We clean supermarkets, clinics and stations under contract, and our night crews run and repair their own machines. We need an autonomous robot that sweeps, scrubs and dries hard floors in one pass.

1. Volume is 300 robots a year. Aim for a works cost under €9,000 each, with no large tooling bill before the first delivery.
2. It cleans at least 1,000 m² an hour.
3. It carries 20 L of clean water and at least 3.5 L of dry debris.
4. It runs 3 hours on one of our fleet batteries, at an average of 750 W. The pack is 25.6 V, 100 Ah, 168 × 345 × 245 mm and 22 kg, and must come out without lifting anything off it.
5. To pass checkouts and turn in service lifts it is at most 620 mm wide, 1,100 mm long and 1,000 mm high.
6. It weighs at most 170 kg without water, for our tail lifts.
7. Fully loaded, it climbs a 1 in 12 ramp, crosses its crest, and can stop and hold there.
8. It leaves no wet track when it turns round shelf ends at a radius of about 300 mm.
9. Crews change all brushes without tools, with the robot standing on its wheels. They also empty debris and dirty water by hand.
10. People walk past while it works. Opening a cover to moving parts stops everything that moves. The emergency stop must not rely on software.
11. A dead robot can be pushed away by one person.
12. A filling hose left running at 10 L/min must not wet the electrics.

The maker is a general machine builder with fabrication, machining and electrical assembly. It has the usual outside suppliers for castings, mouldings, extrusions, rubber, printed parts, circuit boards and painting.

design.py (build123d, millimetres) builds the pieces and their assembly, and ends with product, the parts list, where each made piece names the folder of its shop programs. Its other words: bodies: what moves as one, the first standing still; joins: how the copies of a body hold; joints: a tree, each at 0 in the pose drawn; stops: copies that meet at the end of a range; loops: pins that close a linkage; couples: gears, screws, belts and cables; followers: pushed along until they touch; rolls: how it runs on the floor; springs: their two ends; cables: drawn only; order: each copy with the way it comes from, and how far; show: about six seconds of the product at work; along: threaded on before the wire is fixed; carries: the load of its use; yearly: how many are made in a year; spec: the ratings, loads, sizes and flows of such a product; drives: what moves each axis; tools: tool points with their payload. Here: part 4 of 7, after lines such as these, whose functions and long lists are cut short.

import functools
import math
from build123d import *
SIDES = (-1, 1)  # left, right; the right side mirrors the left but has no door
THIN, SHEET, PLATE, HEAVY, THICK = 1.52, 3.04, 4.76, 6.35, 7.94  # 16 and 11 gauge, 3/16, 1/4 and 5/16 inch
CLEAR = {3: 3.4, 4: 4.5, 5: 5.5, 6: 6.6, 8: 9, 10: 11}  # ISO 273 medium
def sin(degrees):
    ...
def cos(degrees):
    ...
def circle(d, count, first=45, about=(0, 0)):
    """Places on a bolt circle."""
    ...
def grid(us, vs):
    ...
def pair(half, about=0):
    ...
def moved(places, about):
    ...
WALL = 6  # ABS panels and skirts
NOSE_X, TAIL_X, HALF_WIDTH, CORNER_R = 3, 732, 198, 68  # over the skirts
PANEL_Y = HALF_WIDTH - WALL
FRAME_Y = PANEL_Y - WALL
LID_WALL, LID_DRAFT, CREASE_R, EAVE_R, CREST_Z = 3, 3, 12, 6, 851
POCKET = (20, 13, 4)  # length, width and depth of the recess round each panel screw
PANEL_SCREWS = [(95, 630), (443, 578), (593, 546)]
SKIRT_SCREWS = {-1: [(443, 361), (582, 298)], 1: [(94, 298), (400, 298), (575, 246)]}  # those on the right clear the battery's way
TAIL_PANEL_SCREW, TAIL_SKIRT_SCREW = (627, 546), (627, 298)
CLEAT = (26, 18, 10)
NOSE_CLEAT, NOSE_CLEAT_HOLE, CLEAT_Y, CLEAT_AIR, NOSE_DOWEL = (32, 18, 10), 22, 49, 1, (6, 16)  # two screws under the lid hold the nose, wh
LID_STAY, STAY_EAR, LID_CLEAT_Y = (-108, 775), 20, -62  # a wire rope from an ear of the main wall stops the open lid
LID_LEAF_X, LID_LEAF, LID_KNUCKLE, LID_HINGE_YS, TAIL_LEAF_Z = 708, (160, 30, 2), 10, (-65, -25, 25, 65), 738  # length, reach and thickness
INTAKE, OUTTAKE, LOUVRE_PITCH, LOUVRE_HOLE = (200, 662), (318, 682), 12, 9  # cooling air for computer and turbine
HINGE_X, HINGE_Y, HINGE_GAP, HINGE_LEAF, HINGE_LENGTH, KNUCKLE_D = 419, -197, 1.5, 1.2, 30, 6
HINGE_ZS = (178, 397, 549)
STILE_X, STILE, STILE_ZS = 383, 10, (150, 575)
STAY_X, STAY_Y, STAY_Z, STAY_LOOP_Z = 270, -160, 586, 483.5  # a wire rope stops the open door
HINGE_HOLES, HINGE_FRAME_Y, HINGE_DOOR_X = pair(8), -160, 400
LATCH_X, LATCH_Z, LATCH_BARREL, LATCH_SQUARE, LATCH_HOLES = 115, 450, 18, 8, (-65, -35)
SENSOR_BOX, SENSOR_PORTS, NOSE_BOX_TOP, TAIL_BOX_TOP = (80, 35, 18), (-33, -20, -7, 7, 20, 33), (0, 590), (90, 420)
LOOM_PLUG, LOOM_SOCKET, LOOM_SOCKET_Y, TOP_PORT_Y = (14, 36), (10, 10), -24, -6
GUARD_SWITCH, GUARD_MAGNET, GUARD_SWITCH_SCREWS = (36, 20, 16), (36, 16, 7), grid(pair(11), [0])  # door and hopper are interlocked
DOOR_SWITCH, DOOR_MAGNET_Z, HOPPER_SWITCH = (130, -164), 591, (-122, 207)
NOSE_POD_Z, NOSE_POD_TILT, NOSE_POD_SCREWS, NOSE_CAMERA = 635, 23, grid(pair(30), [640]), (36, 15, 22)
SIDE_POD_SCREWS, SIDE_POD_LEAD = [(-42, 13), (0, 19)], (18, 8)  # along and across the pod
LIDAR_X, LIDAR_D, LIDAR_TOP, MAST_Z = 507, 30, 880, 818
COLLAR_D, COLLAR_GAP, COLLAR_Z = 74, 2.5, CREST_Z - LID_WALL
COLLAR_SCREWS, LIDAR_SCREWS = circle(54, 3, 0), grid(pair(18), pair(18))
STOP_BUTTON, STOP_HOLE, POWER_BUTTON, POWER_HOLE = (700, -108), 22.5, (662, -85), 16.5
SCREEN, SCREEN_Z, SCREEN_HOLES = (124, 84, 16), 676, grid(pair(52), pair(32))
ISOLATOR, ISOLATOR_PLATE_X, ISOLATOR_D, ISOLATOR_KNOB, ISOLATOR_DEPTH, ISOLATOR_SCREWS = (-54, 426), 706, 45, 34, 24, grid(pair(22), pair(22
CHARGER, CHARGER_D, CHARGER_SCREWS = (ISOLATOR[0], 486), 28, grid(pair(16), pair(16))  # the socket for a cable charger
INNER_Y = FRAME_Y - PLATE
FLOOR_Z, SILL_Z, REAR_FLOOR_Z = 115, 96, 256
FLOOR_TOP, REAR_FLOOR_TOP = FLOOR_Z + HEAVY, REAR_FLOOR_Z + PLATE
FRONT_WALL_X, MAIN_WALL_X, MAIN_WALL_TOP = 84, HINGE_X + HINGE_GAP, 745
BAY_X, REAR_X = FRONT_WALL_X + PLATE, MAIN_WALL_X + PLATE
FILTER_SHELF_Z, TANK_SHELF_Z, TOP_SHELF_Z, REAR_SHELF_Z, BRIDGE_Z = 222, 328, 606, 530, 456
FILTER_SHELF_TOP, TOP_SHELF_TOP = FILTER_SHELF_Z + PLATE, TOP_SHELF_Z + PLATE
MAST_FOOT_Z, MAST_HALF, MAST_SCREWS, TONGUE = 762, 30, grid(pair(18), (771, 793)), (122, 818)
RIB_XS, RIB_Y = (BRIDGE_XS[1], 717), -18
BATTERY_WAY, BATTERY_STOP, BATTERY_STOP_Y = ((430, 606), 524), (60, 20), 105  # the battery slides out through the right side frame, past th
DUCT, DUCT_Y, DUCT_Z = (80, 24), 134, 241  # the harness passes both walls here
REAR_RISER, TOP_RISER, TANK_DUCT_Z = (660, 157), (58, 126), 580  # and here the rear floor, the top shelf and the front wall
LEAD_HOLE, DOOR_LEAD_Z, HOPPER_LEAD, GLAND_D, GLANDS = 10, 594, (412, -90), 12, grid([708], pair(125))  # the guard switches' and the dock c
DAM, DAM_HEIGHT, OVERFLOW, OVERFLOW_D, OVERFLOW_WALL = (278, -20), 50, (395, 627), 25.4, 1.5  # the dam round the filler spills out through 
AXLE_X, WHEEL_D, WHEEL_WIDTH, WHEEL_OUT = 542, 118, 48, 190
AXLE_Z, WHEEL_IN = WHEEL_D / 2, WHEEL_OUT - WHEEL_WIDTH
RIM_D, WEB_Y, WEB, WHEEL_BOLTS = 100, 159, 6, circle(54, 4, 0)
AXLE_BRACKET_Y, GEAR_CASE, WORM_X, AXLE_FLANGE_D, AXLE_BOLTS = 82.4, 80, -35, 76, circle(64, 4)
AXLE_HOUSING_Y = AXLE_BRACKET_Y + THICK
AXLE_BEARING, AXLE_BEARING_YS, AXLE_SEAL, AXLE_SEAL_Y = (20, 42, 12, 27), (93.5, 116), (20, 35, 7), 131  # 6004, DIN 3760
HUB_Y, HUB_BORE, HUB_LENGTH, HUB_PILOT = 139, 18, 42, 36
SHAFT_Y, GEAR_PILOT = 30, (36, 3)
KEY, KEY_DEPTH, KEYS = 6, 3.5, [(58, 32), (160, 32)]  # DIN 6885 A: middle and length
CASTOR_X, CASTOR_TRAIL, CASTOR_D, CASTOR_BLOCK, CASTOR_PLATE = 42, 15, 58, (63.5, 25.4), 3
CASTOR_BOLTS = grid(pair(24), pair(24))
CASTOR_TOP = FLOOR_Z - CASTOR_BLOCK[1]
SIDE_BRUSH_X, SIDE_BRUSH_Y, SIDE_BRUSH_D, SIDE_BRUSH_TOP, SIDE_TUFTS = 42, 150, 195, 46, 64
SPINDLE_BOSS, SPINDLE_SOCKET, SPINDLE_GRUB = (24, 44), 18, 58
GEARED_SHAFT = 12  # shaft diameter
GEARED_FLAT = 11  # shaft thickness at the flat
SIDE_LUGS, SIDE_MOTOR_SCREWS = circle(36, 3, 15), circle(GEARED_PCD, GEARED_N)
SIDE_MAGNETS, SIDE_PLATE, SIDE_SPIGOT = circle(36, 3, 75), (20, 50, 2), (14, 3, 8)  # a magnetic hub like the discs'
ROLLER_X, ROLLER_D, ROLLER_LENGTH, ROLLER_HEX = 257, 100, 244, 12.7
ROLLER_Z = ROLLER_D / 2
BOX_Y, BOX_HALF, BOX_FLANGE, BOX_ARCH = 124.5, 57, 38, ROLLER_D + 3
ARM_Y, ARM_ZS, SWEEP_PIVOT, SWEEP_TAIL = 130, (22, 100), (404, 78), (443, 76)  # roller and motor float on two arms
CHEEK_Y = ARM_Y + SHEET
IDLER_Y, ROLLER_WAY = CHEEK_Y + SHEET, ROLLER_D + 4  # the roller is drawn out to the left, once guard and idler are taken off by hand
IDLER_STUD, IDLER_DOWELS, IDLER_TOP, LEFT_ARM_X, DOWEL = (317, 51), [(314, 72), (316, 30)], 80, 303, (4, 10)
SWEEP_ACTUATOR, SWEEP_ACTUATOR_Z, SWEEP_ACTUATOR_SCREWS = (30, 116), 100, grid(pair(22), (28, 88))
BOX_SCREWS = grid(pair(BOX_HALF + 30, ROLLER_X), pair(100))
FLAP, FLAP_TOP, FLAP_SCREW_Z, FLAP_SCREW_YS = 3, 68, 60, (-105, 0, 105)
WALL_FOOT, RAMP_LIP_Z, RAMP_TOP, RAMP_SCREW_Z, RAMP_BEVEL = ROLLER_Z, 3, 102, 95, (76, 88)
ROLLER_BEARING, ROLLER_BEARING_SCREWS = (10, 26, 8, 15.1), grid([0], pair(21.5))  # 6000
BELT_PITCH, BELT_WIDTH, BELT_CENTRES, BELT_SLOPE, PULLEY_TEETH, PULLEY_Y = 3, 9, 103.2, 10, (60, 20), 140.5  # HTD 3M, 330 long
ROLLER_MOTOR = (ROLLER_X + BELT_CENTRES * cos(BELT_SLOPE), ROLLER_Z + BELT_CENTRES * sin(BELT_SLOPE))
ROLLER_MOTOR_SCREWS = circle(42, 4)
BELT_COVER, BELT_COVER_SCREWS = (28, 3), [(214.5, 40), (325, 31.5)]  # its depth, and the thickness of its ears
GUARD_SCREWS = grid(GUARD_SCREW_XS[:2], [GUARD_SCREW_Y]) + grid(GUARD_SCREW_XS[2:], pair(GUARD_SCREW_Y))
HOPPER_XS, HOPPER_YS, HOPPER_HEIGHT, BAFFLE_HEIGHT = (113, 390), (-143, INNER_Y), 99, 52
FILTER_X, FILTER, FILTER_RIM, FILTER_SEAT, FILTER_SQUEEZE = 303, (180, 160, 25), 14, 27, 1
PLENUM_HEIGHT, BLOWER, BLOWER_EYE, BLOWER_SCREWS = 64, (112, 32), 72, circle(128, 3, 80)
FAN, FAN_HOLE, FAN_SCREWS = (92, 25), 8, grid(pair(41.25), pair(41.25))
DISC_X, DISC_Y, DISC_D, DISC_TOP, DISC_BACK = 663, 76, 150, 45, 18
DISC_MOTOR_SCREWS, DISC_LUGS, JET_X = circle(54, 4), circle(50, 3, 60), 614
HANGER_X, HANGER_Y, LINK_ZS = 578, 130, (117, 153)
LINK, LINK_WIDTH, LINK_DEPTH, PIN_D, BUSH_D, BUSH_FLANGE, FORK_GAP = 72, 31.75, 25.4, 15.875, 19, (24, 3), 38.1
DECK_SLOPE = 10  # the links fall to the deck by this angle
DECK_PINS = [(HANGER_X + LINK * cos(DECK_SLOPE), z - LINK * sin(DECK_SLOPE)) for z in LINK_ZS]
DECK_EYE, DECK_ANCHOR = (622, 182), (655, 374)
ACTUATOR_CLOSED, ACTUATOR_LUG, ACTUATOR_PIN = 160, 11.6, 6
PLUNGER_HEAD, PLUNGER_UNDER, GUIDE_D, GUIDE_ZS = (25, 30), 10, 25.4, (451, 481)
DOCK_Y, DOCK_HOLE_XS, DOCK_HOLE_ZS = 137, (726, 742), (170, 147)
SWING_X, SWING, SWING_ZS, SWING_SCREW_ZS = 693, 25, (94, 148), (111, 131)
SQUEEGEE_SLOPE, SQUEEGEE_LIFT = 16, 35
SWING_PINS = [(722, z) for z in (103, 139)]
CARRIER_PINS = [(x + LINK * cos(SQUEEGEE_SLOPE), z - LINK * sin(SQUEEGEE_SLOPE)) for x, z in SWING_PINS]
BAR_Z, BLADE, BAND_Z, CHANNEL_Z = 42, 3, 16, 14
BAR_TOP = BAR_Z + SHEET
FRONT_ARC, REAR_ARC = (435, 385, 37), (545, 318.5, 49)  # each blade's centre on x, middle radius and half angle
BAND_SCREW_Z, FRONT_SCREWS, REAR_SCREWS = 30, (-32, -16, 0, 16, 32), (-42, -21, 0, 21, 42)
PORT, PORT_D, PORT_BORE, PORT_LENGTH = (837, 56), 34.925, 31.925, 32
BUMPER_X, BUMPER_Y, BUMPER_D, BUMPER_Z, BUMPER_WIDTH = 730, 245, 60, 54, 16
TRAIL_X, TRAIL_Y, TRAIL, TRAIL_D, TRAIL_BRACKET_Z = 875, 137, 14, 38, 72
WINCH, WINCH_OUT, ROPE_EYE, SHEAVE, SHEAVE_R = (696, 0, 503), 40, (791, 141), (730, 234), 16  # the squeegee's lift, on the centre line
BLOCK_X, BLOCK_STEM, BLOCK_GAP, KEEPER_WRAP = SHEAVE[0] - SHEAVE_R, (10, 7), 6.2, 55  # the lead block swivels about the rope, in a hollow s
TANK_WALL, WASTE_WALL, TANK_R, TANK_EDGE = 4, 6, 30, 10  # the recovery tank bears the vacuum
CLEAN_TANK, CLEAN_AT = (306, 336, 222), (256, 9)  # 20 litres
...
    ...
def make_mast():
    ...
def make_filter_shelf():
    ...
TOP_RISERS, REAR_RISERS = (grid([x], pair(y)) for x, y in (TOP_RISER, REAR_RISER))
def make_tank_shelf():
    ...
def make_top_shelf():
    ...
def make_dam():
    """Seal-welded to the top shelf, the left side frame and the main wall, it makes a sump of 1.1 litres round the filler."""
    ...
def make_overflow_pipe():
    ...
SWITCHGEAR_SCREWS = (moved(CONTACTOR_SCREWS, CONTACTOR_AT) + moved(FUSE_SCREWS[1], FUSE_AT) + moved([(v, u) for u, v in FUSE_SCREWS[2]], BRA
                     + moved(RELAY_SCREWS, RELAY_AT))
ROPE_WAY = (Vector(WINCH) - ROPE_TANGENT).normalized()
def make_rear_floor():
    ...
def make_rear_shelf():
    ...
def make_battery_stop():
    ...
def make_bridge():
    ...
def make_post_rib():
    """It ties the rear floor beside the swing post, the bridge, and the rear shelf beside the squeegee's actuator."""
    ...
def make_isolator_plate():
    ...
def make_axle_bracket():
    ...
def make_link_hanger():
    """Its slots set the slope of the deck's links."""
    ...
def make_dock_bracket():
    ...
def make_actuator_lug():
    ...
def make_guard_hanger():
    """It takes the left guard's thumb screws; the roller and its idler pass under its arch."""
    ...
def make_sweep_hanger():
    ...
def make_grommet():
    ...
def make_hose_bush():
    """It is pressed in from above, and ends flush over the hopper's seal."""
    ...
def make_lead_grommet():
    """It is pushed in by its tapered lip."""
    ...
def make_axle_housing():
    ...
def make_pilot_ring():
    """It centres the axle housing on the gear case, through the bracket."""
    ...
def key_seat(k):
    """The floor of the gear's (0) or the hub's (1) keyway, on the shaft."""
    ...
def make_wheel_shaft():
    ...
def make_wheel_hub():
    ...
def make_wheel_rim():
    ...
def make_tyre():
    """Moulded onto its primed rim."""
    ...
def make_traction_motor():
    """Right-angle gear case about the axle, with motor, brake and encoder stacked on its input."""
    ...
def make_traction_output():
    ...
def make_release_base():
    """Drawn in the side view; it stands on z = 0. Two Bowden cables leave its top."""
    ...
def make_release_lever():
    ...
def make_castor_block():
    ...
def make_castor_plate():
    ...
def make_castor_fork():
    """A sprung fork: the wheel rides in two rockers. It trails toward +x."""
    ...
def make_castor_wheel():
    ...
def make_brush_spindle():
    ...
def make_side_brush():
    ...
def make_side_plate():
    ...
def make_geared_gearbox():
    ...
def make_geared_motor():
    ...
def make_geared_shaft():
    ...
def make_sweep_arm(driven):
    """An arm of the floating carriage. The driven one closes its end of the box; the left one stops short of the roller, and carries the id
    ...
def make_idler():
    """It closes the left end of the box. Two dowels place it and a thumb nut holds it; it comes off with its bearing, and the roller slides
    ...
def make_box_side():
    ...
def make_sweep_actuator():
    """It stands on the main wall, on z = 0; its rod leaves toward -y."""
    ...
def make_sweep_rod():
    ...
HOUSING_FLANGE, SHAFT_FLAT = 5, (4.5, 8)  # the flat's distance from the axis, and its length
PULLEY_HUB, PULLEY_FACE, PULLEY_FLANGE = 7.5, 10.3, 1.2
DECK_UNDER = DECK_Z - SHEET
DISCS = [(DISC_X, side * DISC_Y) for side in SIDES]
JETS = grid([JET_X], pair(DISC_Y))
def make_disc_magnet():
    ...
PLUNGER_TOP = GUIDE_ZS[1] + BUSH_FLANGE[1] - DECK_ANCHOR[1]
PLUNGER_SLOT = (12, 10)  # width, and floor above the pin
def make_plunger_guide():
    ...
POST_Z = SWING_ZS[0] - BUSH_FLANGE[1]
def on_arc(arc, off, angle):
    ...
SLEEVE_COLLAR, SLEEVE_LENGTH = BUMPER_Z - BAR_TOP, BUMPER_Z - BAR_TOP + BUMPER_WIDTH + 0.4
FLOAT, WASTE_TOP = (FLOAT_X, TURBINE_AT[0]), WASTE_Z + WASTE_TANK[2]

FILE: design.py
def make_pipe_grommet():
    with BuildPart() as p:
        turn([(FILLER_PIPE - 1.2, -PLATE - 2), (FILLER_D + 2, -PLATE - 2), (FILLER_D + 5, -PLATE), (FILLER_D + 0.2, -PLATE), (FILLER_D + 0.2, 0), (FILLER_D + 8, 0), (FILLER_D + 8, 3), (FILLER_PIPE - 1.2, 3)])
    return p.part


def make_tank_outlet():
    drop = COCK[1] - CLEAN_Z
    way = (0, 0), (0, drop), (-OUTLET_PORT, drop)
    with BuildPart() as p:
        rod(OUTLET_D + 18, (-3, 0))
        pipe(TANK_HOSE, Mode.ADD, *way)
        pipe(TANK_HOSE - 4, CUT, *way)
    return p.part


COCK_BOSS = (9, 18)  # the feed port's thread, from the middle
STRAINER_TIP = COCK_X + COCK_BOSS[0] + 1 - STRAINER_X


def make_cock():
    """The tank's water comes in along y. It leaves along x to the strainer, or down to the drain."""
    half, length = COCK_SIZE[0] / 2, COCK_SIZE[1] / 2
    with BuildPart() as p:
        block(pair(half), pair(length), pair(half))
        rod(TANK_HOSE, (0, COCK_PORT), axis="y")
        rod(TANK_HOSE, (-COCK_PORT, 0))
        rod(18, (0, COCK_BOSS[1]), axis="x")
        bore(COCK_THREAD[0], ends=COCK_BOSS, axis="x")
        bore(8.1, ends=(-length, -7), axis="y")
        bore(4, COCK_SCREWS, (-half, 7 - half), "x")
    return p.part


def make_cock_lever():
    """It points at the port that is open, and up when both are shut."""
    face = -COCK_SIZE[1] / 2 - 0.1
    with BuildPart() as p:
        extrude(slots(28, 12, [(8, 0)], plane=across(face)), 12)
        rod(8, (face, -7.1), axis="y")
    return p.part


def make_strainer():
    """Both its ports are on the head, along x."""
    with BuildPart() as p:
        turn([(20, -18), (24, -18), (24, -8), (30, -8), (30, 12, 3), (0, 12), (0, -4), (20, -4)])
        rod(COCK_THREAD[0], (STRAINER_TIP, -12), axis="x")
        rod(9, (12, STRAINER_PORT), axis="x")
    return p.part


def make_strainer_bowl():
    """With the cock shut, it screws off with the mesh in it."""
    with BuildPart() as p:
        turn([(0, -46), (30, -46, 4), (30, -8), (24, -8), (24, -43), (0, -43)])
    return p.part


def make_level_sensor():
    with BuildPart() as p:
        turn([(0, -12), (LEVEL_D - 0.4, -12), (LEVEL_D - 0.4, 0), (36, 0), (36, 3), (24, 3), (24, 10, 2), (0, 10)])
    return p.part


FLOAT_SHUT = -FLOAT_SEAT[1] - math.sqrt(FLOAT_BALL ** 2 - FLOAT_SEAT[0] ** 2) / 2  # the ball's middle, on the seat
CAGE_FLOOR = FLOAT_SHUT - FLOAT_TRAVEL - FLOAT_BALL / 2


def make_float_valve():
    """It hangs in the tank's top, its seat well under the ceiling; the air leaves along -x."""
    d, high, mouth, (hole, depth) = FLOAT_D - 0.4, TURBINE_AT[1] - WASTE_TOP, REAR_X + AIR_SPIGOT + 4 - FLOAT_X, FLOAT_SEAT
    with BuildPart() as p:
        turn([(hole, -depth), (46, -depth), (46, 10 - depth), (d, 10 - depth), (d, 0), (64, 0), (64, 3), (44, 3), (44, high + 23, 3), (0, high + 23), (0, high + 20), (38, high + 20), (38, 4 - depth), (hole, 2 - depth)])
        rod(AIR_D, (mouth, -12), [(0, high)], "x")
        bore(38, ends=(0, high + 20))
        bore(AIR_D - 5, [(0, high)], (-FAR, 0), "x")
    return p.part


def make_float_cage():
    """It screws off with the ball for rinsing."""
    d, top = FLOAT_D - 0.4, 10 - FLOAT_SEAT[1]
    with BuildPart() as p:
        turn([(0, CAGE_FLOOR - 3), (d, CAGE_FLOOR - 3), (d, top), (46, top), (46, -FLOAT_SEAT[1] - 0.5), (FLOAT_BALL + 1, -FLOAT_SEAT[1] - 2), (FLOAT_BALL + 1, CAGE_FLOOR), (0, CAGE_FLOOR)])
        for turn_by in (0, 60, 120):
            through(slots(-FLOAT_SEAT[1] - CAGE_FLOOR - 2, 12, [((CAGE_FLOOR - FLOAT_SEAT[1]) / 2, 0)], plane=Plane(Rot(0, 0, turn_by) * at((0, 0, 0), X))))
    return p.part


def make_float_ball():
    with BuildPart() as p:
        Sphere(FLOAT_BALL / 2, rotation=(30, 40, 0))
    return p.part


def make_coupling():
    """A rubber sleeve with a clip at each end."""
    length = COUPLING_XS[1] - COUPLING_XS[0]
    with BuildPart() as p:
        rod(AIR_D + 7, (0, length))
        for z in (3, length - 12):
            rod(AIR_D + 9, (z, z + 9))
            block((AIR_D / 2 + 3, AIR_D / 2 + 10), pair(7), (z, z + 9))
        bore(AIR_D - 1)
    return p.part


def make_air_gasket():
    with BuildPart() as p:
        rod(GASKET_D, (0, GASKET))
        bore(AIR_D + 2)
    return p.part


def pipe(d, mode, *corners):
    """A pipe through corners (x, z), with a ball at each bend."""
    for (x0, z0), (x1, z1) in zip(corners, corners[1:]):
        rod(d, *(((z0, z1), [(x0, 0)], "z") if x0 == x1 else ((x0, x1), [(0, z0)], "x")), mode)
    with Locations(*[(x, 0, z) for x, z in corners[1:-1]]):
        Sphere(d / 2 + 0.2, rotation=(30, 40, 0), mode=mode)


SPOUT_DROP = SPOUT_Z - WASTE_Z


def spout(reach):
    return (0, SPOUT_DROP), (reach, SPOUT_DROP), (reach, SPOUT_DROP - SPOUT_LENGTH)


def make_inlet_pipe():
    """A standpipe whose window throws the water at the rear wall, away from the float; its origin lies on the tank's bottom."""
    (sill, top), way = STANDPIPE, spout(SPOUT_X - INLET[0])
    with BuildPart() as p:
        rod(INLET_D + 18, (-3, 0))
        rod(INLET_D - 0.4, (0, top))
        pipe(PORT_D, Mode.ADD, (0, 0), *way)
        pipe(PORT_D - 4, CUT, (0, top - 2), *way)
        block((0, FAR), pair(FAR), (sill, top - 2), CUT)
    return p.part


def make_drain_elbow():
    way = spout(DRAIN_X - DRAIN[0])
    with BuildPart() as p:
        rod(DRAIN_D + 18, (-3, 0))
        pipe(DRAIN_PIPE, Mode.ADD, (0, 0), *way)
        pipe(DRAIN_D, CUT, (0, 0), *way)
    return p.part


def make_drain_cuff():
    """An end of the drain hose, whose mouth is at z = 20."""
    with BuildPart() as p:
        turn([(DRAIN_PIPE - 0.8, -20), (DRAIN_HOSE + 3, -20), (DRAIN_HOSE + 3, 20), (DRAIN_PIPE - 0.8, 20)])
    return p.part


def make_drain_plug():
    with BuildPart() as p:
        turn([(0, 6), (DRAIN_PIPE - 2, 6), (DRAIN_PIPE, 9), (DRAIN_PIPE, 20), (DRAIN_HOSE + 5, 20), (DRAIN_HOSE + 5, 23), (0, 23)])
        extrude(slots(30, 5, plane=Plane.XY.offset(23)), 12)
    return p.part


def make_hose_clip():
    """It stands on z = 0, and the hose runs along x."""
    high = DRAIN_X - TAIL_X + WALL
    with BuildPart() as p:
        extrude(oblong(pair(10), pair(16), 3), 8)
        rod(DRAIN_HOSE + 8, pair(10), [(0, high)], "x")
        bore(DRAIN_HOSE + 2.6, [(0, high)], axis="x")
        block(pair(FAR), pair(14), (high, FAR), CUT)
        bore(4, [(z, y) for y, z in CLIP_SCREWS], (0, 7))
    return p.part


def make_turbine():
    """Its inlet reaches through the main wall; its motor breathes through holes of its own."""
    (d, high), (motor, length), muffler, end = TURBINE, TURBINE_MOTOR, [(-EXHAUST[1], EXHAUST[0])], INNER_Y - GASKET_GAP - TURBINE_AT[0]
    with BuildPart() as p:
        turn([(AIR_D - 5, -PLATE - AIR_SPIGOT), (AIR_D, -PLATE - AIR_SPIGOT), (AIR_D, 0), (d, 0, 5), (d, high, 5), (motor, high), (motor, length, 8), (50, length), (50, length + 12), (0, length + 12),
              (0, 20), (AIR_D - 5, 20)])
        rod(AIR_D + 2, (0, end), muffler, "y")
        rod(GASKET_D, (end - 8, end), muffler, "y")
        bore(AIR_D - 2, muffler, (50, end), "y")
        bore(5, TURBINE_SCREWS, (0, 10))
        bore(6, circle(34, 8), (length + 4, FAR))
    return p.part


PUMP_PORT, VALVE_PORTS, PORT_Z = 38, (28, -23), 36  # the water runs toward -y


def make_pump():
    with BuildPart() as p:
        extrude(oblong(pair(32), pair(44), 5), 4)
        rod(42, (-46, 20), [(0, 28)], "x")
        block(pair(20), pair(14), (4, 12))
        extrude(oblong(pair(23), (4, 52), 8, Plane.YZ.offset(20)), 30)
        rod(9, pair(PUMP_PORT), [(VALVE_AT[0] - PUMP_AT[0], PORT_Z)], "y")
        bore(CLEAR[4], PUMP_SCREWS, (0, 4))
    return p.part


def make_valve():
    with BuildPart() as p:
        extrude(oblong(pair(28), pair(13), 4), 4)
        block(pair(14), pair(13), (4, 44))
        rod(9, (0, VALVE_PORTS[0]), [(0, PORT_Z)], "y")
        rod(9, (0, VALVE_PORTS[1]), grid(pair(6), [PORT_Z]), "y")  # one outlet for each disc
        rod(24, (44, 76))
        bore(CLEAR[4], VALVE_SCREWS, (0, 4))
    return p.part


def make_battery():
    """It has a grip and a covered socket at its right end."""
    (start, mouth, _), ys, high = BATTERY_PLUG
    with BuildPart() as p:
        extrude(oblong(pair(BATTERY[0] / 2), pair(BATTERY[1] / 2), 10), BATTERY[2])
        fillet(p.edges().group_by(Axis.Z)[-1], TANK_EDGE / 2)
        block((start - BATTERY_X, mouth - BATTERY_X), (ys[0], ys[1] - 3), (BATTERY[2] - 1, BATTERY[2] + high))
        block((start - BATTERY_X + 10, FAR), (ys[0] + 3, ys[1] - 6), (BATTERY[2] + 3, BATTERY[2] + high - 3), CUT)
        extrude(slots(110, 32, [(0, BATTERY[2] - 60)], plane=across(BATTERY[1] / 2)), 30, mode=CUT)
    return p.part


def make_battery_plug():
    """Main poles, charging poles and signal pair in one keyed housing."""
    (start, mouth, end), ys, high = BATTERY_PLUG
    with BuildPart() as p:
        block((mouth, end), ys, (0.2, high))
        block((start + 10, mouth), (ys[0] + 2.98, ys[1] - 5.98), (3, high - 3))
    return p.part


def make_strap(size, shelf_t, r, at_end=False):
    """A webbing loop round a load and under its shelf, with its cam buckle on top or at the +x end."""
    (width, t), half, high = STRAP, size[0] / 2, size[2]
    with BuildPart() as p:
        for off, mode in ((t, Mode.ADD), (0, CUT)):
            corners = [(half + off, -shelf_t - off), (half + off, high + off, r + off)]
            extrude(outline([*corners, *[(-c[0], *c[1:]) for c in reversed(corners)]], across()), width / 2, both=True, mode=mode)
        xs, zs = ((half + t, half + t + 8), (80, 120)) if at_end else ((20, 60), (high + t, high + t + 8))
        block(xs, pair(width / 2 + 3), zs)
    return p.part


def sockets(size, side):
    """The mouths of a module's sockets on its -x or +x face."""
    return [(side * (size[0] / 2 + SOCKET[0]), (k - (size[3] - 1) / 2) * SOCKET_PITCH, SOCKET_Z) for k in range(size[3])]


def make_unit(size, holes, fins=0):
    """A boxed module on a mounting flange, with cooling fins and keyed sockets."""
    reach = [max(size[k] / 2, max(abs(h[k]) for h in holes) + 6) for k in (0, 1)]
    with BuildPart() as p:
        extrude(oblong(pair(reach[0]), pair(reach[1]), 4), FLANGE)
        extrude(oblong(pair(size[0] / 2), pair(size[1] / 2), 4), size[2])
        for k in range(fins):
            block(pair(2.5, (k - (fins - 1) / 2) * size[0] / (fins + 1)), pair(FAR), (size[2] - 6, FAR), CUT)
        for x, y, z in sockets(size, 1):
            block(pair(x), pair(SOCKET[1] / 2, y), pair(SOCKET[1] / 2, z))
        bore(CLEAR[4], holes)
    return p.part


FUSE_TOP, CONTACTOR_TOP = 22, 58


def make_lug():
    """Its palm lies on z = 0, and its barrel stands far enough from the stud for a socket."""
    (width, t), (d, high), barrel = LUG, LUG_BARREL, [(LUG_REACH, 0)]
    with BuildPart() as p:
        extrude(slots(LUG_REACH + width, width, [(LUG_REACH / 2, 0)]), t)
        rod(d, (0, high), barrel)
        bore(STUD_D + 0.4)
        bore(d - 2, barrel, (8, high))
    return p.part


def make_terminal_boot(lugs):
    """It is slid down the cable over the tightened nut, and grips the barrel of one lug or of two."""
    front, rear = LUG_REACH + 7.5, (10, LUG_REACH + 7.5)[lugs - 1]
    with BuildPart() as p:
        for wall, mode in ((2, Mode.ADD), (0, CUT)):
            extrude(slots(front + rear + 2 * wall, 20 + 2 * wall, [((front - rear) / 2, 0)], plane=Plane.XY.offset(-STUD_PAD[1])), STUD_PAD[1] + STUD_LENGTH + 2 + wall, mode=mode)
        bore(LUG_BARREL[0] - 0.4, [(LUG_REACH, 0), (-LUG_REACH, 0)][:lugs])
    return p.part


def make_fuse(fuses):
    """A holder for one fuse, or for two on a common middle stud."""
    half = fuses * STUD_PITCH / 2
    with BuildPart() as p:
        extrude(slots(2 * half + 56, 26, turn=90), 4)
        extrude(oblong(pair(12), pair(half + 12), 4), FUSE_TOP - STUD_PAD[1])
        studs(FUSE_STUDS[fuses], FUSE_TOP)
        bore(CLEAR[4], FUSE_SCREWS[fuses])
    return p.part


CONTACTOR_STUDS = grid(pair(STUD_PITCH / 2), [0])


def make_contactor():
    with BuildPart() as p:
        extrude(slots(82, 26), 4)
        rod(54, (0, CONTACTOR_TOP - STUD_PAD[1]))
        studs(CONTACTOR_STUDS, CONTACTOR_TOP)
        bore(CLEAR[4], CONTACTOR_SCREWS)
    return p.part


def make_relay():
    """A keyed socket on its top takes both power leads and the control lead."""
    side, high = RELAY
    with BuildPart() as p:
        extrude(slots(56, 14, turn=90), 4)
        extrude(oblong(pair(side / 2), pair(side / 2), 3), high - 6)
        extrude(oblong(pair(side / 2 - 2), pair(side / 2 - 4), 2), high)
        bore(CLEAR[4], RELAY_SCREWS)
    return p.part


def make_board():
    with BuildPart() as p:
        extrude(oblong(pair(BOARD[0] / 2), pair(BOARD[1] / 2), BOARD_R), BOARD[2])
        bore(3.2, BOARD_HOLES)
    return p.part


def make_board_post():
    with BuildPart() as p:
        hexagon(5.5, (0, BOARD_POST))
        rod(3, (-5, 0))
        bore(3, ends=(BOARD_POST - 7, FAR))
    return p.part


# ================================================================ places
def on_plan(places, z, way=Z):
    return [at((x, y, z), way) for x, y in places]


def on_sides(places, y, facing=1):
    """Places of the side view on the left, then on the right, y from the middle."""
    return [at((x, side * y, z), (0, side * facing, 0)) for side in SIDES for x, z in places]


def on_end(places, x, way):
    return [at((x, y, z), way) for y, z in places]


def on_each(bases, places, z=0, way=Z):
    return [base * place for base in bases for place in on_plan(places, z, way)]


def on_axle(y):
    return outward(AXLE_X, AXLE_Z, y)


def on_roller(off=0):
    """On the idler's and the driven arm's outer faces, or so far out from them."""
    return [outward(ROLLER_X, ROLLER_Z, y + off)[k] for k, y in enumerate((IDLER_Y, CHEEK_Y))]


def on_band(arc, off, angles):
    way = math.copysign(1, off)
    return [at((*on_arc(arc, off, angle), BAND_SCREW_Z), (way * cos(angle), way * sin(angle), 0)) for angle in angles]


HOME, ROUND = Location(), Rot(0, 0, 180)
SIDE_BRUSHES = [Pos(SIDE_BRUSH_X, side * SIDE_BRUSH_Y, 0) for side in SIDES]
CASTOR = Pos(CASTOR_X, 0, 0) * Rot(0, 0, -90)
ROLLER = at((ROLLER_X, 0, ROLLER_Z), Y)
ROLLER_DRIVE = at((ROLLER_MOTOR[0], CHEEK_Y - SHEET, ROLLER_MOTOR[1]), LEFT, DOWN)
PULLEYS = [at((x, PULLEY_Y, z), Y) for x, z in ((ROLLER_X, ROLLER_Z), ROLLER_MOTOR)]
BELT = at((ROLLER_X, PULLEY_Y + PULLEY_HUB + PULLEY_FLANGE + PULLEY_FACE / 2, ROLLER_Z), Y, (cos(BELT_SLOPE), 0, sin(BELT_SLOPE)))
FLAP_OFF = BOX_HALF + PLATE
HOPPER, HOPPER_MIDDLE = Pos(0, 0, FLOOR_TOP), sum(HOPPER_YS) / 2
FILTER_AT = Pos(FILTER_X, 0, FILTER_SHELF_TOP)
BLOWER_AT, FAN_AT = FILTER_AT * Pos(0, 0, PLENUM_HEIGHT), at((INTAKE[0], INNER_Y, INTAKE[1]), LEFT)
SWEEP_ACTUATOR_AT, SWEEP_PUSH = at((REAR_X, 0, SWEEP_ACTUATOR_Z), X, Y), (SWEEP_TAIL[0], 0, SWEEP_TAIL[1] + PIN_D / 2)
SWEEP_BUSHES = outward(*SWEEP_PIVOT, SWEEP_HANGER_Y + THICK)
LINKS = [at((x, 0, z), LEFT, (cos(slope), 0, -sin(slope))) for pins, slope in ((grid([HANGER_X], LINK_ZS), DECK_SLOPE), (SWING_PINS, SQUEEGEE_SLOPE)) for x, z in pins]
LINK_BUSHES = [link * at((x, 0, way * LINK_WIDTH / 2), (0, 0, way)) for link in LINKS for x in (0, LINK) for way in (1, -1)]
SWING_BUSHES, GUIDE_BUSHES = ([at((x, 0, zs[0]), DOWN), at((x, 0, zs[1]))] for x, zs in ((SWING_X, SWING_ZS), (DECK_ANCHOR[0], GUIDE_ZS)))
ANCHOR, EYE = (Vector(x, 0, z) for x, z in (DECK_ANCHOR, DECK_EYE))
ACTUATOR_WAY = (ANCHOR - EYE).normalized()
ACTUATORS = [at(point, way, Vector(Y).cross(way)) for point, way in ((ANCHOR, ACTUATOR_WAY), (WINCH, ROPE_WAY))]
ROPE_TOP = Vector(WINCH) - ROPE_WAY * (ACTUATOR_CLOSED + WINCH_OUT)
SHEAVE_AT, ROPE_END = (Vector(x, 0, z) for x, z in (SHEAVE, ROPE_EYE))
ACTUATOR_RODS = [at(point, way, Vector(Y).cross(way)) for point, way in ((EYE, ACTUATOR_WAY), (ROPE_TOP, ROPE_WAY))]
CLEVIS_GRIPS = (FORK_GAP + 2 * SHEET + 0.2, PLUNGER_HEAD[0] + 0.2, PLUNGER_SLOT[0] + 2 * SHEET + 0.2)
PINNED = [(EYE, 0), (ROPE_END, 0), (ANCHOR, 1), (Vector(WINCH), 2)]  # each clevis pin, and its grip
CLEVIS_PINS = [at(point + Vector(0, CLEVIS_GRIPS[k] / 2 - 0.1, 0), Y) for point, k in PINNED]
BLOCK_AT = Pos(BLOCK_X, 0, REAR_FLOOR_Z)
THIMBLE, ROPE_SPACER = (14, 5.8), (6.2, 10, 16)
BUMPERS, TRAILS = grid([BUMPER_X], pair(BUMPER_Y)), grid([TRAIL_X], pair(TRAIL_Y))
CLEAN, WASTE = Pos(*CLEAN_AT, CLEAN_Z), Pos(*WASTE_AT, WASTE_Z)
FUNNEL_AT, HATCH_AT, COCK_AT, STRAINER_AT = Pos(*FILLER_AT, FUNNEL_Z - 20), Pos(*HATCH, WASTE_TOP), Pos(COCK_X, *COCK), Pos(STRAINER_X, *COCK)
SPOUT_END = SPOUT_Z - SPOUT_LENGTH
CUFFS = [Pos(*PORT, BAR_TOP + PORT_LENGTH - 22), at((SPOUT_X, INLET[1], SPOUT_END + 22), DOWN)]
DRAIN_CUFFS = [Pos(DRAIN_X, DRAIN[1], SPOUT_END + 2), Pos(DRAIN_X, *DRAIN_CLIP)]
PANEL_X = TAIL_X - WALL
SCREEN_AT, CLIP_AT = at((PANEL_X, 0, SCREEN_Z), X, Y), at((PANEL_X, *DRAIN_CLIP), X)
ISOLATOR_AT, CHARGER_AT = on_end([ISOLATOR, CHARGER], ISOLATOR_PLATE_X + PLATE, X)
SWITCHGEAR = [Pos(*FUSE_AT, REAR_FLOOR_TOP), Pos(*BRANCH_FUSE_AT, REAR_FLOOR_TOP) * Rot(0, 0, 90), Pos(*CONTACTOR_AT, REAR_FLOOR_TOP), Pos(*RELAY_AT, REAR_FLOOR_TOP)]
STUDS = [*on_each(SWITCHGEAR[:1], FUSE_STUDS[1], FUSE_TOP), *on_each(SWITCHGEAR[1:2], FUSE_STUDS[2], FUSE_TOP), *on_each(SWITCHGEAR[2:3], CONTACTOR_STUDS, CONTACTOR_TOP),
         *on_each([ISOLATOR_AT], FUSE_STUDS[1], -ISOLATOR_DEPTH, DOWN)]
LUG_TURNS = {"main out": [180], "main in": [0], "branch": [180], "common": [0], "charge": [0, 180], "contactor in": [90, 270], "contactor out": [90], "isolator in": [180], "isolator out": [0]}
LUGS = {name: [stud * Rot(0, 0, angle) * Pos(0, 0, k * LUG[1]) for k, angle in enumerate(angles)] for stud, (name, angles) in zip(STUDS, LUG_TURNS.items())}
SENSOR_BOXES = [at((NOSE_X + 2 * WALL, *NOSE_BOX_TOP), X), at((PANEL_X - WALL, *TAIL_BOX_TOP), AHEAD)]
LOOM_PLUGS = [box * at((0, LOOM_SOCKET_Y, SENSOR_BOX[2] / 2), X) for box in SENSOR_BOXES]
GUARD_SWITCHES = [at((*DOOR_SWITCH, TOP_SHELF_Z), DOWN), at((MAIN_WALL_X, *HOPPER_SWITCH), AHEAD, Y)]
GUARD_MAGNETS = [at((DOOR_SWITCH[0], -FRAME_Y, DOOR_MAGNET_Z), Y, X), at((HOPPER_XS[1], *HOPPER_SWITCH), X, Y)]
RELEASE = Location(across(DOCK_Y + HEAVY))
LID_LEAF_SEATS = grid([0], LID_HINGE_YS)
BUTTONS = [on_lid(*STOP_BUTTON), on_lid(*POWER_BUTTON)]
UNDER_LID = at((0, 0, -LID_WALL - 0.35), DOWN)

LIGHTS = [on_corner(end, side) for end in (-1, 1) for side in SIDES]
HINGES = [Pos(HINGE_X, HINGE_Y, z) for z in HINGE_ZS]
STAY_ENDS = [at((STAY_X, STAY_Y, TOP_SHELF_Z), DOWN), at((STAY_X, CLEAT[2] - FRAME_Y, STAY_Z), Y, X),  # the door's rope, on frame and door
             at((REAR_X, *LID_STAY), X), at((LIDAR_X, LID_CLEAT_Y, COLLAR_Z - CLEAT[2]), DOWN)]  # the lid's rope, on frame and lid
CLEATS = [end * Pos(-CLEAT[0] / 2, 0, -CLEAT[2]) for end in STAY_ENDS[1::2]]
NOSE_CLEATS = [Pos(x - NOSE_CLEAT_HOLE, y, z) for places, z in ((NOSE_DOWELS, FLOOR_TOP + CLEAT_AIR), (TOP_CLEAT_SCREWS, TOP_SHELF_TOP)) for x, y in places]
COMPUTER_AT = at((COMPUTER_X, 0, TOP_SHELF_TOP), Z, LEFT)
SIDE_MOTORS = [brush * at((0, 0, FLOOR_TOP), DOWN) for brush in SIDE_BRUSHES]
GROMMETS = ([at((x, y, DUCT_Z), X, Y) for x, y in grid((FRONT_WALL_X, MAIN_WALL_X), pair(DUCT_Y))] + [at((FRONT_WALL_X, DUCT_Y, TANK_DUCT_Z), X, Y)]
            + [at((*place, TOP_SHELF_Z), Z, Y) for place in TOP_RISERS] + on_plan(REAR_RISERS, REAR_FLOOR_Z))

FASTENERS = {  # name: standard, seats; left before right
    "Axle bolt, thread lock": ("ISO4762 M6x25", on_each(on_axle(AXLE_HOUSING_Y + 8), AXLE_BOLTS)),
    "Hub washer": ("large washer M8", on_axle(HUB_Y + HUB_LENGTH)),
    "Hub screw, thread lock": ("ISO7380 M8x16", on_axle(HUB_Y + HUB_LENGTH + BIG_WASHER[8][2])),
    "Wheel bolt, thread lock": ("ISO7380 M6x16", on_each(on_axle(WEB_Y + WEB), WHEEL_BOLTS)),
    "Castor bolt": ("ISO4762 M6x45", on_plan(moved(CASTOR_BOLTS, (CASTOR_X, 0)), FLOOR_TOP)),
    "Castor nut": ("ISO10511 M6", on_plan(moved(CASTOR_BOLTS, (CASTOR_X, 0)), CASTOR_TOP - CASTOR_PLATE, DOWN)),
    "Side motor screw, thread lock": ("ISO4762 M4x12", on_each(SIDE_BRUSHES, SIDE_MOTOR_SCREWS, FLOOR_Z, DOWN)),
    "Spindle set screw, thread lock": ("ISO4026 M5x6", [brush * at((GEARED_FLAT - GEARED_SHAFT / 2 + 6, 0, SIDE_BRUSH_TOP + SPINDLE_GRUB), X) for brush in SIDE_BRUSHES]),
    "Side drive screw, thread lock": ("ISO4762 M5x8", on_each(SIDE_BRUSHES, SIDE_LUGS, SIDE_BRUSH_TOP, DOWN)),
    "Box screw, thread lock": ("ISO7380 M5x10", on_plan(BOX_SCREWS, FLOOR_Z - PLATE, DOWN)),
    "Arm screw, thread lock": ("ISO7380 M8x16", on_sides([SWEEP_PIVOT, SWEEP_TAIL], CHEEK_Y)),
    "Sweep actuator screw, thread lock": ("ISO7380 M4x8", on_each([SWEEP_ACTUATOR_AT], SWEEP_ACTUATOR_SCREWS, FLANGE)),
    "Flap screw, thread lock": ("ISO7380 M4x10", on_end(grid(FLAP_SCREW_YS, [FLAP_SCREW_Z]), ROLLER_X - FLAP_OFF - FLAP - THIN, AHEAD)),
    "Ramp screw, thread lock": ("ISO7380 M4x12", on_end(grid(FLAP_SCREW_YS, [RAMP_SCREW_Z]), ROLLER_X + FLAP_OFF, X)),
    "Roller housing screw, thread lock": ("ISO7380 M4x8", on_each(on_roller(), ROLLER_BEARING_SCREWS, HOUSING_FLANGE)),
    "Roller motor screw, thread lock": ("ISO7380 M4x10", on_each([ROLLER_DRIVE], ROLLER_MOTOR_SCREWS, -SHEET, DOWN)),
    "Roller set screw, thread lock": ("ISO4026 M4x10", [PULLEYS[0] * at((-SHAFT_FLAT[0] - 10, 0, PULLEY_HUB / 2), AHEAD)]),
    "Motor set screw, thread lock": ("ISO4026 M4x5", [PULLEYS[1] * at((-8, 0, PULLEY_HUB / 2), AHEAD)]),
    "Belt cover screw, thread lock": ("ISO7380 M4x6", on_sides(BELT_COVER_SCREWS, CHEEK_Y + BELT_COVER[1])[2:]),
    "Guard screw, thread lock": ("ISO7380 M4x6", on_plan(GUARD_SCREWS, FLOOR_Z - THIN, DOWN)),
    "Rail screw": ("ISO7380 M4x12", on_plan(RAIL_SCREWS, FLOOR_Z, DOWN)),
    "Fan washer": ("ISO7089 M4", on_each([FAN_AT], FAN_SCREWS, FAN[1])),
    "Fan screw": ("ISO4762 M4x30", on_each([FAN_AT], FAN_SCREWS, FAN[1] + WASHER[4][2])),
    "Blower screw": ("TAPPING 4.2x9.5", on_each([BLOWER_AT], BLOWER_SCREWS, FLANGE)),
    "Pump screw": ("ISO7380 M4x8", on_plan(moved(PUMP_SCREWS, PUMP_AT) + moved(VALVE_SCREWS, VALVE_AT), FILTER_SHELF_TOP + 4)),
    "Deck pin screw, thread lock": ("ISO7380 M8x12", on_sides(DECK_PINS, FORK_GAP / 2 + SHEET)),
    "Hanger washer": ("ISO7089 M8", on_sides(grid([HANGER_X], LINK_ZS), HANGER_Y + PLATE)),
    "Hanger bolt, thread lock": ("ISO4762 M8x20", on_sides(grid([HANGER_X], LINK_ZS), HANGER_Y + PLATE + WASHER[8][2])),
    "Disc motor screw, thread lock": ("ISO7380 M5x12", on_plan([place for disc in DISCS for place in moved(DISC_MOTOR_SCREWS, disc)], DECK_UNDER, DOWN)),
    "Disc washer": ("large washer M5", on_plan(DISCS, DISC_TOP + 2.5, DOWN)),
    "Disc hub screw, thread lock": ("ISO7380 M5x12", on_plan(DISCS, DISC_TOP + 2.5 - BIG_WASHER[5][2], DOWN)),
    "Disc drive screw, thread lock": ("ISO4762 M5x8", on_plan([place for disc in DISCS for place in moved(DISC_LUGS, disc)], DISC_TOP, DOWN)),
    "Jet nut, thread lock": ("ISO4032 M6", on_plan(JETS, DECK_UNDER, DOWN)),
    "Plunger washer": ("large washer M8", [Pos(ANCHOR) * Pos(0, 0, PLUNGER_TOP)]),
    "Plunger screw, thread lock": ("ISO7380 M8x16", [Pos(ANCHOR) * Pos(0, 0, PLUNGER_TOP + BIG_WASHER[8][2])]),
    "Swing cheek screw, thread lock": ("ISO7380 M5x12", on_sides(grid([SWING_X], SWING_SCREW_ZS), FORK_GAP / 2 + SHEET)),
    "Swing pin screw, thread lock": ("ISO7380 M8x12", on_sides(SWING_PINS, FORK_GAP / 2 + SHEET)),
    "Carrier pin screw, thread lock": ("ISO7380 M8x12", on_sides(CARRIER_PINS, FORK_GAP / 2 + SHEET)),
    "Post washer": ("large washer M8", [at((SWING_X, 0, POST_Z), DOWN)]),
    "Post screw, thread lock": ("ISO7380 M8x16", [at((SWING_X, 0, POST_Z - BIG_WASHER[8][2]), DOWN)]),
    "Post bolt, thread lock": ("ISO4762 M10x20", [at((SWING_X, 0, REAR_FLOOR_TOP))]),
    "Front band screw": ("ISO7380 M4x10", on_band(FRONT_ARC, -BLADE / 2 - THIN, FRONT_SCREWS)),
    "Rear band screw": ("ISO7380 M4x10", on_band(REAR_ARC, BLADE / 2 + THIN, REAR_SCREWS)),
    "Bumper bolt": ("ISO7380 M6x40", on_plan(BUMPERS, BAR_Z, DOWN)),
    "Bumper washer": ("ISO7089 M6", on_plan(BUMPERS, BAR_TOP + SLEEVE_LENGTH)),
    "Bumper nut": ("ISO10511 M6", on_plan(BUMPERS, BAR_TOP + SLEEVE_LENGTH + WASHER[6][2])),
    "Trail nut": ("ISO4032 M8", on_plan(TRAILS, TRAIL_BRACKET_Z - SHEET, DOWN)),
    "Release screw": ("ISO7380 M4x12", [at((x, DOCK_Y, DOCK_HOLE_ZS[1]), LEFT) for x in DOCK_HOLE_XS]),
    "Contact screw": ("ISO7380 M4x16", on_sides(grid(DOCK_HOLE_XS, DOCK_HOLE_ZS[:1]), DOCK_Y + HEAVY)),
    "Switchgear screw": ("ISO7380 M4x8", on_plan(SWITCHGEAR_SCREWS, REAR_FLOOR_TOP + 4)),
    "Isolator screw": ("ISO7380 M4x8", on_each([ISOLATOR_AT], ISOLATOR_SCREWS, 4)),
    "Charger socket screw": ("ISO7380 M4x8", on_each([CHARGER_AT], CHARGER_SCREWS, 4)),
    "Cock screw": ("ISO7380 M4x10", on_end(moved(COCK_SCREWS, COCK), FRONT_WALL_X, AHEAD)),
    "Guard switch screw, thread lock": ("ISO7380 M4x20", on_each(GUARD_SWITCHES, GUARD_SWITCH_SCREWS, GUARD_SWITCH[2])),
    "Guard magnet screw": ("ISO7380 M4x16", on_each(GUARD_MAGNETS[1:], GUARD_SWITCH_SCREWS, GUARD_MAGNET[2])),
    "Guard magnet nut": ("ISO10511 M4", on_each(GUARD_MAGNETS[1:], GUARD_SWITCH_SCREWS, -THIN, DOWN)),
    "Clip screw": ("ISO7380 M4x12", on_end(moved(CLIP_SCREWS, DRAIN_CLIP), PANEL_X - WALL, AHEAD)),
    "Tail leaf screw": ("ISO7380 M4x12", on_end(TAIL_LEAF_SCREWS, PANEL_X + LID_LEAF[2], X)),
    "Lid leaf screw": ("ISO7380 M4x16", on_each([lid_leaf()], LID_LEAF_SEATS, LID_LEAF[2])),
    "Lid leaf washer": ("ISO7089 M4", on_each([on_lid(LID_LEAF_X, 0) * UNDER_LID], LID_LEAF_SEATS)),
    "Lid leaf nut": ("ISO10511 M4", on_each([on_lid(LID_LEAF_X, 0) * UNDER_LID], LID_LEAF_SEATS, WASHER[4][2])),
    "Mast washer": ("ISO7089 M4", on_end(MAST_SCREWS, REAR_X + PLATE, X)),
    "Mast screw": ("ISO7380 M4x10", on_end(MAST_SCREWS, REAR_X + PLATE + WASHER[4][2], X)),
    "Turbine screw": ("ISO7380 M5x12", on_end(moved(TURBINE_SCREWS, TURBINE_AT), REAR_X, X)),
    "Lidar screw": ("ISO4762 M3x12", on_plan(moved(LIDAR_SCREWS, (LIDAR_X, 0)), MAST_Z - PLATE, DOWN)),
    "Collar screw": ("ISO7380 M3x12", on_plan(moved(COLLAR_SCREWS, (LIDAR_X, 0)), COLLAR_Z + COLLAR_SEAT)),
    "Module screw, thread lock": ("ISO7380 M4x8", [seat for z, holes in ((DRIVER_Z, DRIVER_SCREWS), (FUSE_BLOCK_Z, FUSE_BLOCK_SCREWS), (CONVERTER_Z, CONVERTER_SCREWS))
                                      for seat in on_each([on_front_wall(z)], holes, FLANGE)]),
    "Computer screw": ("ISO7380 M4x8", on_each([COMPUTER_AT], COMPUTER_SCREWS, FLANGE)),
    "Board screw": ("ISO7380 M3x6", on_each([on_front_wall(BOARD_Z)], BOARD_HOLES, BOARD_POST + BOARD[2])),
    "Door leaf screw": ("TAPPING 3.5x9.5", [at((HINGE_DOOR_X, STILE + HINGE_LEAF - FRAME_Y, z), Y) for z in HINGE_SCREW_ZS]),
    "Frame leaf screw": ("ISO7380 M4x10", on_end(grid([HINGE_FRAME_Y], HINGE_SCREW_ZS), REAR_X, X)),
    "Latch screw": ("ISO7380 M4x10", on_each([LATCH], grid([0], LATCH_HOLES), -WALL, DOWN)),
    "Cam washer": ("large washer M5", [LATCH * at((0, 0, -CAM_DEPTH - PLATE), DOWN)]),
    "Cam screw, thread lock": ("ISO7380 M5x10", [LATCH * at((0, 0, -CAM_DEPTH - PLATE - BIG_WASHER[5][2]), DOWN)]),
    "Stay washer": ("ISO7089 M4", STAY_ENDS),
    "Frame stay screw": ("ISO7380 M4x6", [end * Pos(0, 0, WASHER[4][2]) for end in STAY_ENDS[::2]]),
    "Door stay screw": ("TAPPING 4.2x9.5", [STAY_ENDS[1] * Pos(0, 0, WASHER[4][2])]),
    "Lid stay screw": ("TAPPING 4.2x9.5", [STAY_ENDS[3] * Pos(0, 0, WASHER[4][2])]),
    "Nose pod screw": ("TAPPING 2.9x13", on_end(NOSE_POD_SCREWS, NOSE_X + 2 * WALL, X)),
    "Side pod screw": ("TAPPING 2.9x13", on_sides([on_side_pod(*place) for place in SIDE_POD_SCREWS], FRAME_Y, -1)),
    "Screen screw": ("ISO7380 M4x12", on_each([SCREEN_AT], SCREEN_HOLES, -WALL, DOWN)),
    "Top cleat washer": ("ISO7089 M6", on_plan(TOP_CLEAT_SCREWS, TOP_SHELF_TOP + NOSE_CLEAT[2])),
    "Top cleat screw": ("ISO7380 M6x20", on_plan(TOP_CLEAT_SCREWS, TOP_SHELF_TOP + NOSE_CLEAT[2] + WASHER[6][2])),
    "Panel screw": ("ISO7380 M4x6", on_sides([*PANEL_SCREWS, TAIL_PANEL_SCREW], PANEL_Y - POCKET[2])),
    "Skirt screw": ("ISO7380 M4x12", [at((x, side * (HALF_WIDTH - POCKET[2]), z), (0, side, 0)) for side in SIDES for x, z in (*SKIRT_SCREWS[side], TAIL_SKIRT_SCREW)]),
}


def copies(places, piece):
    return [place * piece for place in places]


def seated(name):
    standard, seats = FASTENERS[name]
    return copies(seats, make_standard(standard))


if __name__ == "__main__":
    assembly = Compound(children=[
        Pos(0, 0, FLOOR_Z) * make_front_floor(),  # Front floor-1
        HOME * make_main_wall(),  # Main wall-1
        HOME * make_mast(),  # Lidar mast-1
        on_front_wall(0) * make_front_wall(),  # Front wall-1
        standing(INNER_Y, PLATE)[0] * make_side_frame(-1),  # Left side frame-1
        standing(INNER_Y, PLATE)[1] * make_side_frame(1),  # Right side frame-1
        Pos(0, 0, FILTER_SHELF_Z) * make_filter_shelf(),  # Filter shelf-1
        Pos(0, 0, TANK_SHELF_Z) * make_tank_shelf(),  # Tank shelf-1
        Pos(0, 0, TOP_SHELF_Z) * make_top_shelf(),  # Top shelf-1
        Pos(0, 0, REAR_FLOOR_Z) * make_rear_floor(),  # Rear floor-1
        Pos(0, 0, REAR_SHELF_Z) * make_rear_shelf(),  # Rear shelf-1
        Pos(0, 0, BRIDGE_Z) * make_bridge(),  # Lift bridge-1
        Location(across(RIB_Y)) * make_post_rib(),  # Post rib-1
        Location(Plane.YZ.offset(ISOLATOR_PLATE_X)) * make_isolator_plate(),  # Isolator plate-1
        *copies([at((x, y, REAR_FLOOR_TOP), (x - BATTERY_X, 0, 0), (0, x - BATTERY_X, 0)) for x, y in grid(pair(BATTERY[0] / 2 + 0.7, BATTERY_X), pair(BATTERY_STOP_Y))], make_battery_stop()),  # Battery stop
        *copies(standing(SWEEP_HANGER_Y, THICK), make_sweep_hanger()),  # Sweep hanger
        standing(GUARD_HANGER_Y, PLATE)[0] * make_guard_hanger(),  # Guard hanger-1
        HOME * make_dam(),  # Spill dam-1
        at((OVERFLOW[0], 0, OVERFLOW[1]), Y) * make_overflow_pipe(),  # Overflow pipe-1
        *copies(on_plan(NOSE_DOWELS, FLOOR_Z), make_dowel(*NOSE_DOWEL)),  # Nose dowel
        Pos(DECK_ANCHOR[0], 0, GUIDE_ZS[0]) * make_plunger_guide(),  # Plunger guide-1
        *copies(standing(AXLE_BRACKET_Y, THICK), make_axle_bracket()),  # Axle bracket
        *copies([Pos(HANGER_X, 0, 0) * place for place in standing(HANGER_Y, PLATE)], make_link_hanger()),  # Link hanger
        *copies(standing(DOCK_Y, HEAVY), make_dock_bracket()),  # Dock bracket
        *copies([Pos(WINCH) * place for place in standing(PLUNGER_SLOT[0] / 2, SHEET)], make_actuator_lug()),  # Actuator lug
        *copies(GROMMETS, make_grommet()),  # Grommet
        *copies([at((FRONT_WALL_X, DOOR_SWITCH[1], DOOR_LEAD_Z), X), at((*HOPPER_LEAD, FILTER_SHELF_TOP), DOWN)], make_lead_grommet()),  # Lead grommet
        Pos(COCK_X, COCK[0], FILTER_SHELF_Z) * make_hose_bush(),  # Hose bush-1
        *copies(on_plan(GLANDS, REAR_FLOOR_TOP), make_gland()),  # Cable gland
        *copies(on_plan(GLANDS, REAR_FLOOR_Z, DOWN), make_panel_nut(GLAND_D)),  # Gland nut
        *copies([Pos(AXLE_X, y, AXLE_Z) for y in pair(AXLE_BRACKET_Y - GEAR_CASE / 2)], make_traction_motor()),  # Traction motor
        *copies(on_axle(AXLE_BRACKET_Y - GEAR_CASE + 0.5), make_traction_output()),  # Traction output
        *copies(on_axle(AXLE_HOUSING_Y), make_axle_housing()),  # Axle housing
        *copies(on_axle(AXLE_HOUSING_Y), make_pilot_ring()),  # Pilot ring
        RELEASE * make_release_base(),  # Brake release base-1
        RELEASE * make_release_lever(),  # Brake release lever-1
        *copies(on_axle(SHAFT_Y), make_wheel_shaft()),  # Wheel shaft
        *copies([on_axle(y)[k] for k in (0, 1) for y in AXLE_BEARING_YS], make_inner_ring(AXLE_BEARING)),  # Axle bearing inner
        *copies([on_axle(y)[k] for k in (0, 1) for y in AXLE_BEARING_YS], make_outer_ring(AXLE_BEARING)),  # Axle bearing outer
        *copies(on_axle(AXLE_SEAL_Y), make_ring(AXLE_SEAL[0], AXLE_SEAL[1] + 0.2, AXLE_SEAL[2])),  # Axle seal
        *copies([shaft * key_seat(0) for shaft in on_axle(SHAFT_Y)], make_key(KEYS[0][1])),  # Gear key
        *copies([shaft * key_seat(1) for shaft in on_axle(SHAFT_Y)], make_key(KEYS[1][1])),  # Hub key
        *copies(on_axle(HUB_Y), make_wheel_hub()),  # Wheel hub
        *copies(on_axle(WHEEL_IN), make_wheel_rim()),  # Wheel rim
        *copies(on_axle(WHEEL_IN), make_tyre()),  # Tyre
        Pos(CASTOR_X, 0, CASTOR_TOP) * make_castor_block(),  # Castor block-1
        CASTOR * make_castor_plate(),  # Castor plate-1
        CASTOR * make_castor_fork(),  # Castor fork-1
        CASTOR * at((CASTOR_TRAIL, 0, CASTOR_D / 2), Y) * make_castor_wheel(),  # Castor wheel-1
        *copies(SIDE_MOTORS, make_geared_gearbox()),  # Side brush gearbox
        *copies(SIDE_MOTORS, make_geared_motor()),  # Side brush motor
        *copies(SIDE_MOTORS, make_geared_shaft()),  # Side brush motor shaft
        *copies([brush * Pos(0, 0, SIDE_BRUSH_TOP) for brush in SIDE_BRUSHES], make_brush_spindle()),  # Brush spindle
        *copies(SIDE_BRUSHES, make_side_brush()),  # Side brush
        *copies([brush * Pos(0, 0, SIDE_BRUSH_TOP) for brush in SIDE_BRUSHES], make_side_plate()),  # Side brush plate
        *copies(on_each(SIDE_BRUSHES, SIDE_MAGNETS, SIDE_BRUSH_TOP), make_disc_magnet()),  # Side magnet
        standing(ARM_Y, SHEET)[1] * make_sweep_arm(True),  # Box cheek-1
        standing(ARM_Y, SHEET)[0] * make_sweep_arm(False),  # Left sweep arm-1
        standing(CHEEK_Y, SHEET)[0] * make_idler(),  # Idler cheek-1
        *copies(on_sides(IDLER_DOWELS, ARM_Y)[:2], make_dowel(*DOWEL)),  # Idler dowel
        outward(*IDLER_STUD, ARM_Y)[0] * make_clinch_stud(),  # Idler stud-1
        outward(*IDLER_STUD, IDLER_Y)[0] * make_knurled_nut(),  # Idler nut-1
        *copies(standing(BOX_Y, SHEET), make_box_side()),  # Box side
        SWEEP_ACTUATOR_AT * make_sweep_actuator(),  # Sweep actuator-1
        Pos(SWEEP_PUSH) * make_sweep_rod(),  # Sweep actuator rod-1
